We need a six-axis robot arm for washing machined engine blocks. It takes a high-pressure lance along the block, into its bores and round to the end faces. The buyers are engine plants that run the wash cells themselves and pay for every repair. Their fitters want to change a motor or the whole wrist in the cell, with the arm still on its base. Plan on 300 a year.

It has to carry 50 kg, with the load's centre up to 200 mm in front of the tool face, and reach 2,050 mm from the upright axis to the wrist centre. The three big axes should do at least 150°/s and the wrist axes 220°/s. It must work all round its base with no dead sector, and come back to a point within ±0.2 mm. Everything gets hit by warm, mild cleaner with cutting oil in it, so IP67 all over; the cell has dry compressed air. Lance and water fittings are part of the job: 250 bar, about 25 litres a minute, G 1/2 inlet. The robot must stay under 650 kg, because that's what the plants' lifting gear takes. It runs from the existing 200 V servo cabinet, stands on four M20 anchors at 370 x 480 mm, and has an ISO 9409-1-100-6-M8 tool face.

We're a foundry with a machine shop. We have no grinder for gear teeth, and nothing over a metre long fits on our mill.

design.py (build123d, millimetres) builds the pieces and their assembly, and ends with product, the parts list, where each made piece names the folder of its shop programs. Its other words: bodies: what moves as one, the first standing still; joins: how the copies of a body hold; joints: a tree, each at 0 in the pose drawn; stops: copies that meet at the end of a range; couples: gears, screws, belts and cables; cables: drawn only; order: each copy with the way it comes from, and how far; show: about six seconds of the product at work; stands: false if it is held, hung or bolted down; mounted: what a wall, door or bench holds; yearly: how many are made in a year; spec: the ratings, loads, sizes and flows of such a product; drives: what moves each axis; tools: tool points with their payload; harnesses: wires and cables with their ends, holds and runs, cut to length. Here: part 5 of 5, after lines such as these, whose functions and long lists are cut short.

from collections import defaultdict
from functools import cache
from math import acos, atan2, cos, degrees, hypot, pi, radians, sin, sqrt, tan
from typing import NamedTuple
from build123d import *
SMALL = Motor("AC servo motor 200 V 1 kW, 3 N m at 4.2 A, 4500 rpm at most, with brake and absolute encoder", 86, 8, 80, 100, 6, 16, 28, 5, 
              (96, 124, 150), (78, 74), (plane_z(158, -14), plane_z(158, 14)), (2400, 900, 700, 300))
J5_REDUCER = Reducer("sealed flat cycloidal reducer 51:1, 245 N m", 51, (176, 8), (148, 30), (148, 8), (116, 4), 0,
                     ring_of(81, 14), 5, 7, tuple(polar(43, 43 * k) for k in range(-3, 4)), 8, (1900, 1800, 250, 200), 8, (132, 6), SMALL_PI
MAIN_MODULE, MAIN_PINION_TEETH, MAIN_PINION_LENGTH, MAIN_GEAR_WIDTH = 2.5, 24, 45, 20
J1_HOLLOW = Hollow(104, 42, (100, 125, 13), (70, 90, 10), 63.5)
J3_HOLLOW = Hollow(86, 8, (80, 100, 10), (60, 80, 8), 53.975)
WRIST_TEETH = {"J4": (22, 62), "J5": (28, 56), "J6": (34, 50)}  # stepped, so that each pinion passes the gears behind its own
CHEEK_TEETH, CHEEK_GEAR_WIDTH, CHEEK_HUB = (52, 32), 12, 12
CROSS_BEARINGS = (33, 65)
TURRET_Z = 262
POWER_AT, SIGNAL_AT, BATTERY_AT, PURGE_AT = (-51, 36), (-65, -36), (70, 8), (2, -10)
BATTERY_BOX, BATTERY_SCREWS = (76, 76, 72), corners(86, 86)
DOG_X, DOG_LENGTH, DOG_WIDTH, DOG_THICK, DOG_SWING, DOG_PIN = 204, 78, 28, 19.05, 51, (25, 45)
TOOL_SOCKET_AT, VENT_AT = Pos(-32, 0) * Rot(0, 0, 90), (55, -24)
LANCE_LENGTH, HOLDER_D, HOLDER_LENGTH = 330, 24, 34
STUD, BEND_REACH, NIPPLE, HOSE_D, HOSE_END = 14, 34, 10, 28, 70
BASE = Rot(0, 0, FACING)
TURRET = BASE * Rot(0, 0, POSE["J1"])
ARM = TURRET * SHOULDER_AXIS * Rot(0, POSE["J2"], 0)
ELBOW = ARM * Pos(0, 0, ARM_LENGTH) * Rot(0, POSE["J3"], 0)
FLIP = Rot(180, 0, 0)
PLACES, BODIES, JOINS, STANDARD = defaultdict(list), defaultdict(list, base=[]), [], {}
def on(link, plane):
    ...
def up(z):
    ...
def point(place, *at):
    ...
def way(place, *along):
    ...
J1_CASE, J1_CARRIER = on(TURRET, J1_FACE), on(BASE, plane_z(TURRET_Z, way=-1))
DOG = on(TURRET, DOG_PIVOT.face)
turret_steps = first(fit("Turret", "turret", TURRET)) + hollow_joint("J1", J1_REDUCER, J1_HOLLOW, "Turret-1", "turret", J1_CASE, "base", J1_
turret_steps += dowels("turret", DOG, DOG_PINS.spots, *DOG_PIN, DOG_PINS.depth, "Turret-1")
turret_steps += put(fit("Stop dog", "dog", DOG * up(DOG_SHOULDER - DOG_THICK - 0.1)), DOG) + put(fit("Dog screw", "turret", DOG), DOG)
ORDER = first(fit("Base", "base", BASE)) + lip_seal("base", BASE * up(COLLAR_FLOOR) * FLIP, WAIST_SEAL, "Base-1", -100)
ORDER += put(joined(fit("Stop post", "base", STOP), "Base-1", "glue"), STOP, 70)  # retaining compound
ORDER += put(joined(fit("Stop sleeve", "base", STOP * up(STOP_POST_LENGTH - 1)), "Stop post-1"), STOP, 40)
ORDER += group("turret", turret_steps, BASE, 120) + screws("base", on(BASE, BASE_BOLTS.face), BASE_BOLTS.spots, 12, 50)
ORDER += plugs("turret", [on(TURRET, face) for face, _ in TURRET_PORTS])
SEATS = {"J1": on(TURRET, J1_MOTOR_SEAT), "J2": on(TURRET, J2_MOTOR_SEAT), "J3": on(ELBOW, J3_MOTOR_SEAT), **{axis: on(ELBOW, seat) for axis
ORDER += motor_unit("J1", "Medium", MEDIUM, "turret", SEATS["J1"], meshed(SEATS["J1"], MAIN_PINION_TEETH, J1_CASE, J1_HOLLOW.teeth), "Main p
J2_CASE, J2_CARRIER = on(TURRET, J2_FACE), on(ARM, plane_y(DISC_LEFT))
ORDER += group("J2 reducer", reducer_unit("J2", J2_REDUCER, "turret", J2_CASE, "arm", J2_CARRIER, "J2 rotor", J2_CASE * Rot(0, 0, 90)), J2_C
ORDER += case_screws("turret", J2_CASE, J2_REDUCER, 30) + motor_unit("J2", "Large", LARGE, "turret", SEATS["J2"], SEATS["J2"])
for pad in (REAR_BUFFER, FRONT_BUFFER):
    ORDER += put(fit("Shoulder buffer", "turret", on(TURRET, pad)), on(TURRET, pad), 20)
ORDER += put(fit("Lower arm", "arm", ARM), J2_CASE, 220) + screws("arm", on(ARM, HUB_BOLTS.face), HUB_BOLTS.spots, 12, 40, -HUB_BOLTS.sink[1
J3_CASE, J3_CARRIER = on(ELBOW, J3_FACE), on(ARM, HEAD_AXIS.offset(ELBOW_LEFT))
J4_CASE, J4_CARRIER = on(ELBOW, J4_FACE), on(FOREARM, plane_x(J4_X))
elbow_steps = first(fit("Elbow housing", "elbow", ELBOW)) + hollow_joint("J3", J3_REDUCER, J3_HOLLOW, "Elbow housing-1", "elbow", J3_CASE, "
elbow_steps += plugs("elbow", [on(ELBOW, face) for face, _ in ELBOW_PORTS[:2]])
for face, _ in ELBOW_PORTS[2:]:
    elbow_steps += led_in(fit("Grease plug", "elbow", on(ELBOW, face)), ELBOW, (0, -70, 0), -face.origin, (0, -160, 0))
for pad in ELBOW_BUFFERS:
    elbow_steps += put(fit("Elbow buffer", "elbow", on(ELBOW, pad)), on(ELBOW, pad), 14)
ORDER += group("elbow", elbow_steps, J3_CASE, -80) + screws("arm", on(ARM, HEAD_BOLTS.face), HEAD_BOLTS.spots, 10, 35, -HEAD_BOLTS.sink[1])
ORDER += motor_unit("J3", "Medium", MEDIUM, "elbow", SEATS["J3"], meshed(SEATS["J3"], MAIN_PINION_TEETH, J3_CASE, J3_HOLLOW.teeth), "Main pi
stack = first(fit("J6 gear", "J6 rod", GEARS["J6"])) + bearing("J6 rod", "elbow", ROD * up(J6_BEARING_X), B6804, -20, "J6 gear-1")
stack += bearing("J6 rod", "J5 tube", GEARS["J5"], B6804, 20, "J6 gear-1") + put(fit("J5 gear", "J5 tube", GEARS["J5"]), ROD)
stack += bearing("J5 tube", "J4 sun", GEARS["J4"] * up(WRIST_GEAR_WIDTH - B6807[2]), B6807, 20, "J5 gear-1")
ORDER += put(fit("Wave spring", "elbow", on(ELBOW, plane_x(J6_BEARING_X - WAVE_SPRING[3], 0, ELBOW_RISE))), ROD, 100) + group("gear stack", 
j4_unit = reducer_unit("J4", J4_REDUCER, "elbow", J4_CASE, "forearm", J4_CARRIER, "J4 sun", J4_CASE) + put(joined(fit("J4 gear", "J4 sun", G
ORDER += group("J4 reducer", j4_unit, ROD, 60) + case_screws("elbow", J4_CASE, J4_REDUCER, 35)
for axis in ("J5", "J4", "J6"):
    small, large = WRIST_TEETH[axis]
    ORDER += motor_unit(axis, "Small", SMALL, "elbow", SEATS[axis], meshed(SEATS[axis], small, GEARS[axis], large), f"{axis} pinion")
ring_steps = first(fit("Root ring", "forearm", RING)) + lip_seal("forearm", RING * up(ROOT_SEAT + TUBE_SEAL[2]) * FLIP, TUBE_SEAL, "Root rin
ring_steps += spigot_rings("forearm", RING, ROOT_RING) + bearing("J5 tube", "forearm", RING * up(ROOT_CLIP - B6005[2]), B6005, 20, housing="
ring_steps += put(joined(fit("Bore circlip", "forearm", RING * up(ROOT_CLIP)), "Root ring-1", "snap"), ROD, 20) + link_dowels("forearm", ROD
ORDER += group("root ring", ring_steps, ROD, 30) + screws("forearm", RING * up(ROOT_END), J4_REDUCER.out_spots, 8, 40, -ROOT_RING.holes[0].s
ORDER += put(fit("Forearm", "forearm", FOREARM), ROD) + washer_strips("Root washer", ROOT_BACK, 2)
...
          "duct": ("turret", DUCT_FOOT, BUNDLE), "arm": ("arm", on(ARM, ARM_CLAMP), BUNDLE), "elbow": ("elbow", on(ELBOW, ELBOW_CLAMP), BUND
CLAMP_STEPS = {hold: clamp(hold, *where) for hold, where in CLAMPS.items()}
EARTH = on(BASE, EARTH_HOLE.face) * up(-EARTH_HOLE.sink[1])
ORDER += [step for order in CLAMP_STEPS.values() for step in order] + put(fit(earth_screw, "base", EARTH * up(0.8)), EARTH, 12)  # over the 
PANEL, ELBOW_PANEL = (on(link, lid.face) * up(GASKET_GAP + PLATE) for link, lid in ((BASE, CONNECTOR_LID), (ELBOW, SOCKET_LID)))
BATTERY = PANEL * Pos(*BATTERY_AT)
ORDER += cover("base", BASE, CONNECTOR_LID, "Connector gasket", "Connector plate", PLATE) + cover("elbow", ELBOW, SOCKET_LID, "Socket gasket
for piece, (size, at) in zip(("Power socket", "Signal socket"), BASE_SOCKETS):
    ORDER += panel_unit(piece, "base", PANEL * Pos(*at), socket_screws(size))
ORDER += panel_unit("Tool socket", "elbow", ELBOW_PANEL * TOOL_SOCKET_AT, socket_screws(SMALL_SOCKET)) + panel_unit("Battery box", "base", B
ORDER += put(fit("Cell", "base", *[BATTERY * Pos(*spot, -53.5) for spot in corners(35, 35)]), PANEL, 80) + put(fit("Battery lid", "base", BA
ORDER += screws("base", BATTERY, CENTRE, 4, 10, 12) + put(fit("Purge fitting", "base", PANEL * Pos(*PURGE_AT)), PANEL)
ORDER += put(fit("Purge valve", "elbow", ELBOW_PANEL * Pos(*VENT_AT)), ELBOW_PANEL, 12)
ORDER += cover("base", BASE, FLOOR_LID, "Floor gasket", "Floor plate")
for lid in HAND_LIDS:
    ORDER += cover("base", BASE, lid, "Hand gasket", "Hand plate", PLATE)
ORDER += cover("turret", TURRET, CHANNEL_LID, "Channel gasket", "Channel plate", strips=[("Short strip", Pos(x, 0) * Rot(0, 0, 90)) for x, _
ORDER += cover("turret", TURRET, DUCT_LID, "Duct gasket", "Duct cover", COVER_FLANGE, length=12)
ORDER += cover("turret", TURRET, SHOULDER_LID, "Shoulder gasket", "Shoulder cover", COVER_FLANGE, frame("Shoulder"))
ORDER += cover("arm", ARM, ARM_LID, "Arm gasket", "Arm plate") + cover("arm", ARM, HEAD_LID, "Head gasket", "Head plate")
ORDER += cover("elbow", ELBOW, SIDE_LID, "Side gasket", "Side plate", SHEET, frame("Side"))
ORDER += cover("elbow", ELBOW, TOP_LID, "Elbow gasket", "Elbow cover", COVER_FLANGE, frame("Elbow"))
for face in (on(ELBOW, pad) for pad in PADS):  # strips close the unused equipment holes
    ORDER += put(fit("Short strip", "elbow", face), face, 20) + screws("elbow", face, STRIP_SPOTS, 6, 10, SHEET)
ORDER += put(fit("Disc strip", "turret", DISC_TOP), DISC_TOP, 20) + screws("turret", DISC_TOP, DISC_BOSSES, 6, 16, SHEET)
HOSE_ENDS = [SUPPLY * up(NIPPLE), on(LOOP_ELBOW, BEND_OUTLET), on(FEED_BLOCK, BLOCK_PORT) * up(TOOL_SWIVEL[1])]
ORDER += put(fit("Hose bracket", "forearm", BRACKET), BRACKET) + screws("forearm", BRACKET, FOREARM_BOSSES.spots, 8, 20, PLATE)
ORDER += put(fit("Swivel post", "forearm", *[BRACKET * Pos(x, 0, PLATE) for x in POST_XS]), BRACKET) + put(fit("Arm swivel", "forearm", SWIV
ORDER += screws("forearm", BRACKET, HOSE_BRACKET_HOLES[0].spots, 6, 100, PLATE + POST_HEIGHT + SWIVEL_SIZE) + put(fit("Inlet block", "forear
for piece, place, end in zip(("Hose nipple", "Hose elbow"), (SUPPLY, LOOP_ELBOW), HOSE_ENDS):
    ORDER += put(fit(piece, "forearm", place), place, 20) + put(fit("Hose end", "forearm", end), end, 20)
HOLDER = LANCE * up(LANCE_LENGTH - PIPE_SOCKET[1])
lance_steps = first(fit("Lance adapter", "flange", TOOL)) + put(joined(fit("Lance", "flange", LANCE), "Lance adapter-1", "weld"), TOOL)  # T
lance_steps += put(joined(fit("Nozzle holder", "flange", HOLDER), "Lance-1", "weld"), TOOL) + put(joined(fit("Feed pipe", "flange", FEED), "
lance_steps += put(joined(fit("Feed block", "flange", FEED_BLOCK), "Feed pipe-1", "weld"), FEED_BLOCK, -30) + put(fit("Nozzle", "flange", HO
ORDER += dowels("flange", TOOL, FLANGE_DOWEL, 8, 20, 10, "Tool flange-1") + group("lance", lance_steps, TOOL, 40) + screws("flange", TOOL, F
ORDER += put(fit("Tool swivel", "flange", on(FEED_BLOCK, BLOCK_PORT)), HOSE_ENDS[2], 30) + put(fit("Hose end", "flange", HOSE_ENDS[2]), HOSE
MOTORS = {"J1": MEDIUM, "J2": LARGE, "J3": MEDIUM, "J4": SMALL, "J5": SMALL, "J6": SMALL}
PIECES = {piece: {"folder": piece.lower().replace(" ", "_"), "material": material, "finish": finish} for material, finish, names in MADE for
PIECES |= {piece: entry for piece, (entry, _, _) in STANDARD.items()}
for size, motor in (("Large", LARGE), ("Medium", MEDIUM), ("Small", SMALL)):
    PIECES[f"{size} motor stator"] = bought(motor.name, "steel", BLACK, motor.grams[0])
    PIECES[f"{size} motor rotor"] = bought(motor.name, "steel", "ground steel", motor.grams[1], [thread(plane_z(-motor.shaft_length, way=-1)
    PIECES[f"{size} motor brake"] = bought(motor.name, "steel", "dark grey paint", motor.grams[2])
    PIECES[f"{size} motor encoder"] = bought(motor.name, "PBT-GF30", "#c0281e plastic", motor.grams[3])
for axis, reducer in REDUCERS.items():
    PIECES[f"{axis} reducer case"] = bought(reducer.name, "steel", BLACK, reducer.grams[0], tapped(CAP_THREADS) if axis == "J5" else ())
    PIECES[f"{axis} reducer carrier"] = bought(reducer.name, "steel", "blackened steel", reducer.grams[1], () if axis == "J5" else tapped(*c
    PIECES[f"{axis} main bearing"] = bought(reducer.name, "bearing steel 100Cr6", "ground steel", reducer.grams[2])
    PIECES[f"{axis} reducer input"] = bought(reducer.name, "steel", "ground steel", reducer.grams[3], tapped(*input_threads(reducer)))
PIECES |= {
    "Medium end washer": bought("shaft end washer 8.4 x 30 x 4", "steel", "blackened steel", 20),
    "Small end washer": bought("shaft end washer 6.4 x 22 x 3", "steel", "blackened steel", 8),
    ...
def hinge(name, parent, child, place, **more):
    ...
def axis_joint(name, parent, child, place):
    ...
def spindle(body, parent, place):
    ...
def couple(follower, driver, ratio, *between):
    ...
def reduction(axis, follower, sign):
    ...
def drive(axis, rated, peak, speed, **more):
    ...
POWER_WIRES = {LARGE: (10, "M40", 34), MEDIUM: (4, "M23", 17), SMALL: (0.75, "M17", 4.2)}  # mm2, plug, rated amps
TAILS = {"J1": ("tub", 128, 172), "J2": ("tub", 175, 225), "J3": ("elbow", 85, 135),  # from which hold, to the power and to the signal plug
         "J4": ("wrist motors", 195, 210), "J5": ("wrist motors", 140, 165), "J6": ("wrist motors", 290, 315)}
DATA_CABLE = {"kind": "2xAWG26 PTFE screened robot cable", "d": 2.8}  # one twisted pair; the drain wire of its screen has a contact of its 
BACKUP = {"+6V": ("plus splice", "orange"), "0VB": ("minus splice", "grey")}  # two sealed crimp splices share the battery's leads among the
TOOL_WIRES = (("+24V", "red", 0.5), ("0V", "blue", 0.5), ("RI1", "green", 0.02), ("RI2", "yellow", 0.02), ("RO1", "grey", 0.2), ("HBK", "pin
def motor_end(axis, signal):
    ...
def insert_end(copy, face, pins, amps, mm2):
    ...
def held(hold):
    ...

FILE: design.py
def motor_wires(k, axis):
    """Phases and earth of J1 to J3 fill the twelve 40 A contacts; those of the wrist, and all brakes, the 24 of 10 A."""
    size, _, amps = POWER_WIRES[MOTORS[axis]]
    phase, brake = f"{size} mm2 PTFE flex 600 V", "0.5 mm2 PTFE flex 600 V"
    wires = [(f"{axis} U", f"{phase} brown", amps), (f"{axis} V", f"{phase} black", amps), (f"{axis} W", f"{phase} grey", amps), ("PE", f"{phase} green-yellow", 0),
             (f"{axis} BK+", f"{brake} red", 0.4), (f"{axis} BK-", f"{brake} blue", 0.4)]
    module = "light power" if MOTORS[axis] is SMALL else "heavy power"
    contacts = [*(f"{module}.{4 * (k % 3) + pin}" for pin in (1, 2, 3, 4)), *(f"light power.{12 + 2 * k + pin}" for pin in (1, 2))]
    return [[net, contact, f"{axis} power.{pin}", *wire] for pin, (contact, (net, *wire)) in enumerate(zip(contacts, wires), 1)]


def encoder_wires(k, axis):
    supply = [[f"{axis} {net}", f"signal.{6 * k + pin}", f"{axis} signal.{pin}", f"0.25 mm2 PTFE flex {colour}", 0.3] for pin, net, colour in ((1, "+5V", "red"), (2, "0V", "black"))]
    return supply + [[net, f"{splice}.1", f"{axis} signal.{pin}", f"0.14 mm2 PTFE flex {colour}", 0.001] for pin, (net, (splice, colour)) in enumerate(BACKUP.items(), 6)]


def data_cable(k, axis):
    cores = ((3, f"{axis} SD+", "white", 0.02), (4, f"{axis} SD-", "brown", 0.02), (5, f"{axis} screen", "drain", 0))
    return {**DATA_CABLE, "from": "signal", "to": f"{axis} signal", "cores": [[net, str(6 * k + pin), str(pin), *core] for pin, net, *core in cores]}


def braided(*via):
    return {"via": list(via), "cover": "braid"}


HARNESS = {
    "name": "Arm harness", "after": HARNESS_AFTER,
    "ends": {"heavy power": insert_end("Power socket-1", PANEL * Pos(*POWER_AT) * Pos(-20, 0), 13, 40, 10),  # the last is the earth terminal
             "light power": insert_end("Power socket-1", PANEL * Pos(*POWER_AT) * Pos(32, 0), 24, 10, 2.5),
             "signal": insert_end("Signal socket-1", PANEL * Pos(*SIGNAL_AT), 51, 5, 2.5),
             "tool": insert_end("Tool socket-1", ELBOW_PANEL * TOOL_SOCKET_AT, 10, 5, 2.5),
             "earth": {"on": "Earth screw-1", "by": "ring M6", "at": point(EARTH), "out": way(BASE, -1, 0, -0.3), "row": way(EARTH)},
             "battery": {"on": "Battery box-1", "by": "lead", "at": point(BATTERY, 0, 0, 8 - BATTERY_BOX[2]), "out": way(BATTERY * FLIP)},
             **{end: {"by": "splice", "at": point(BASE, -150, y, 95), "along": way(BASE, 0, 1, 0)} for (end, _), y in zip(BACKUP.values(), (0, 40))},
             **{f"{axis} {socket}": motor_end(axis, k) for axis in MOTORS for k, socket in enumerate(("power", "signal"))}},
    "holds": {**{hold: held(hold) for hold in CLAMPS},
              "fan": {"at": point(BASE, -200, -70, 80), "along": way(BASE, 1, -0.5, -0.3)},
              "wrist motors": {"at": point(ELBOW, -88, -158, 78), "along": way(ELBOW, -1, 0, 0.2)}},  # ties round the branches, with no clamp
    "runs": [["heavy power", 100, "fan"], ["light power", 112, "fan"], ["signal", 116, "fan"], ["fan", 290, point(BASE, -130, -140, 110), "earth"],
             ["fan", 95, "plus splice", 42, "minus splice", 120, "battery"],
             braided("fan", 350, point(BASE, -135, -150, 55), point(BASE, -55, -225, 55), "base"),  # a loop that lets the connector plate come 100 off
             braided("base", 630, point(BASE, -25, -50, 35), point(BASE, -10, 15, 55), point(BASE, 0, -14, 200), point(TURRET, 4, -10, 365), "tub"),
             braided("base", 600, point(BASE, 0, -40, 30), point(BASE, 0, 20, 50), point(BASE, 0, 13, 200), point(TURRET, -8, 12, 365), "channel"),
             braided("channel", 180, point(TURRET, -8, 175, 385), "duct"),
             braided("duct", 648, point(TURRET, 100, 198, 490), point(ARM, 10, 146, -14), point(ARM, 0, 82, 110), point(ARM, -15, 90, 250), "arm"),
             braided("arm", 730, point(ARM, 0, 150, 740), point(ARM, 0, 170, 845), point(ELBOW, 0, 90, 0), "elbow"),
             braided("elbow", 200, "tool"), braided("elbow", 150, "wrist motors"),
             *(braided(hold, length, f"{axis} {socket}") for axis, (hold, *lengths) in TAILS.items() for socket, length in zip(("power", "signal"), lengths))],
    "wires": [*(wire for motor in enumerate(MOTORS) for wire in motor_wires(*motor) + encoder_wires(*motor)),
              ["PE", "heavy power.13", "earth.1", "10 mm2 flex 600 V green-yellow", 0],
              *([net, f"signal.{40 + pin}", f"tool.{pin}", f"0.25 mm2 PTFE flex {colour}", amps] for pin, (net, colour, amps) in enumerate(TOOL_WIRES, 1)),
              ["+6V", "battery.1", "plus splice.1", "AWG22 red", 0.01], ["0VB", "battery.2", "minus splice.1", "AWG22 black", 0.01]],
    "cables": [data_cable(*motor) for motor in enumerate(MOTORS)],
}


def hose(*through):
    return {"d": HOSE_D, "finish": "black rubber", "through": [[body, point(place), way(place)] for body, place in through]}


def heading(link, at, toward):
    return on(link, Plane(at, z_dir=toward))


product = {
    "name": "Six-axis washing robot, 50 kg",
    "yearly": 300,
    "pieces": PIECES,
    "bodies": dict(BODIES),
    "joins": JOINS,
    "joints": [
        axis_joint("J1", "base", "turret", BASE * up(TURRET_Z)),
        axis_joint("J2", "turret", "arm", J2_CASE),
        axis_joint("J3", "arm", "elbow", J3_CASE),
        axis_joint("J4", "elbow", "forearm", J4_CASE),
        axis_joint("J5", "forearm", "knuckle", CHEEK),
        axis_joint("J6", "knuckle", "flange", TOOL),
        spindle("J1 sun", "turret", J1_CASE * FLIP),
        spindle("J1 rotor", "turret", SEATS["J1"]),
        spindle("J2 rotor", "turret", SEATS["J2"] * FLIP),
        spindle("J3 sun", "elbow", J3_CASE),
        spindle("J4 sun", "elbow", J4_CASE),
        *[spindle(f"{axis} rotor", "elbow", SEATS[axis] * FLIP) for axis in ("J3", "J4", "J5", "J6")],
        spindle("J5 tube", "forearm", SLEEVE),
        spindle("J5 input", "knuckle", J5_CASE * FLIP),
        spindle("J6 rod", "forearm", SLEEVE),
        spindle("J6 cross shaft", "knuckle", CROSS * up(CROSS_BEARINGS[1])),
        spindle("J6 front shaft", "knuckle", FRONT * up(CROSS_BEARINGS[1])),
        spindle("J6 input", "knuckle", J6_CASE),
        hinge("stop dog", "turret", "dog", DOG, range=[-DOG_SWING, DOG_SWING]),
    ],
    "stops": [{"joint": "stop dog", "at": side * DOG_SWING, "between": ["Stop dog-1", "Dowel {}x{}-{}".format(*DOG_PIN, k)]} for k, side in ((1, 1), (2, -1))],
    "couples": [
        reduction("J1", "J1 sun", 1),
        couple("J1 rotor", "J1 sun", -J1_HOLLOW.teeth / MAIN_PINION_TEETH, "Main pinion-1", "J1 gear-1"),
        reduction("J2", "J2 rotor", 1),
        reduction("J3", "J3 sun", 1),
        couple("J3 rotor", "J3 sun", -J3_HOLLOW.teeth / MAIN_PINION_TEETH, "Main pinion-2", "J3 gear-1"),
        reduction("J4", "J4 sun", -1),
        reduction("J5", "J5 input", -1),
        couple("J5 tube", "J5 input", 1 / J5_REDUCER.ratio - 1, "Large mitre gear-2", "Large mitre gear-1"),  # 1:1, less the knuckle's own turn
        reduction("J6", "J6 input", 1),
        couple("J6 front shaft", "J6 input", -1, "Small mitre gear-1", "Small mitre gear-3"),
        couple("J6 cross shaft", "J6 front shaft", -CHEEK_TEETH[1] / CHEEK_TEETH[0], "Cheek wheel-1", "Cheek pinion-1"),
        couple("J6 rod", "J6 cross shaft", 1, "Small mitre gear-4", "Small mitre gear-2"),
        *[couple(f"{axis} rotor", shaft, -WRIST_TEETH[axis][1] / WRIST_TEETH[axis][0], f"{axis} pinion-1", f"{axis} gear-1")
          for axis, shaft in (("J4", "J4 sun"), ("J5", "J5 tube"), ("J6", "J6 rod"))],
    ],
    # Motor torque x ratio x 0.8, or the reducer's rating if that is less. Ratios: 152, 171, 154, 101, 100, 73.
    # The brakes hold 35 N m on J2, 16 on J1 and J3, and 4 on the wrist.
    "drives": [drive("J1", 1450, 4900, 175), drive("J2", 3000, 7800, 175), drive("J3", 1176, 2900, 175),
               drive("J4", 240, 660, 250), drive("J5", 240, 610, 250, **{"with": "J4"}), drive("J6", 167, 410, 355, **{"with": "J5"})],
    "tools": [{"on": "Tool flange-1", "at": point(TOOL), "payload_kg": 50}],
    # The controller stands in its own cabinet, and two cables reach the sockets of the base. Its rails:
    #   200 V three-phase from the six-axis servo amplifier, on the power socket: J2 34 A (88 peak), J1 and J3 17 A (57), J4 to J6 4.2 A (12);
    #     at full axis speed no motor generates more than 195 V between lines
    #   90 V DC from the amplifier's brake outputs, 0.4 A an axis, on two cores of each motor's power cable; the brakes close without it
    #   5 V from the axis card, 0.3 A an encoder, on the signal socket and two loose wires to each motor, beside the screened cable of its serial pair
    #   6 V from the four cells in the base, which keep the encoders' turn counts
    #   24 V, 0.5 A from the I/O card, with two inputs, an output and the hand-broken loop, on the tool socket's cable
    # The stop buttons of cabinet and pendant open the two contactors ahead of the amplifier, and drop the brakes.
    "harnesses": [HARNESS],
    "cables": [  # the water hoses: from the wall of the cell to the forearm, and in a free loop to the lance
        # The first is cut off short of the wall. With them on, the cell's program keeps J4 and J6 within half a turn; the ranges are the bare robot's
        hose(("forearm", HOSE_ENDS[0] * up(HOSE_END)), ("elbow", heading(BASE, (387, 250, 1191), (-1, 0, -2))),
             ("arm", heading(BASE, (130, 250, 965), (-1, 0, -0.2))), ("base", heading(BASE, (-260, 260, 1130), (-1, 0, 1)))),
        hose(("forearm", HOSE_ENDS[1] * up(HOSE_END)), ("forearm", heading(ELBOW, (1170, -560, 245), (1, 0.3, 0))), ("flange", HOSE_ENDS[2] * up(HOSE_END) * FLIP)),
    ],
    "order": ORDER,
    "show": [
        {"move": {"J1": 25, "J2": 30, "J3": -25, "J4": -25, "J5": 45}, "seconds": 1.4},
        {"move": {"J1": -25, "J2": 36, "J3": -32, "J6": 40}, "seconds": 1.4},
        {"move": {"J2": 48, "J3": -20, "J5": 24}, "seconds": 0.8},
        {"move": {"J2": 36, "J3": -32, "J5": 70}, "seconds": 0.8},
        {"move": {"J1": 10, "J2": 58, "J3": -18, "J4": 10, "J5": -70, "J6": -30}, "seconds": 1.6},
        {"move": {"J1": 0, "J2": 0, "J3": 0, "J4": 0, "J5": 0, "J6": 0}, "seconds": 1.4},
    ],
    "stands": False,
    "mounted": ["Base-1"],  # by four M20 anchors, which belong to the cell
    "spec": {
        "grams": 572000,
        "volts": 200,
        "ip": 67,
        "mates": [["Tool flange-1", "PCD 100"], ["Inlet block-1", "G1/2"]],
        "flows": [{"of": "water", "bar": 250, "in": point(inlet * up(HOSE_END - 5)), "out": point(outlet), "bore": bore}
                  for inlet, outlet, bore in ((HOSE_ENDS[0], HOSE_ENDS[1] * up(HOSE_END - 5), 9), (HOSE_ENDS[2], HOLDER * up(HOLDER_LENGTH + 30), 4))],
    },
}
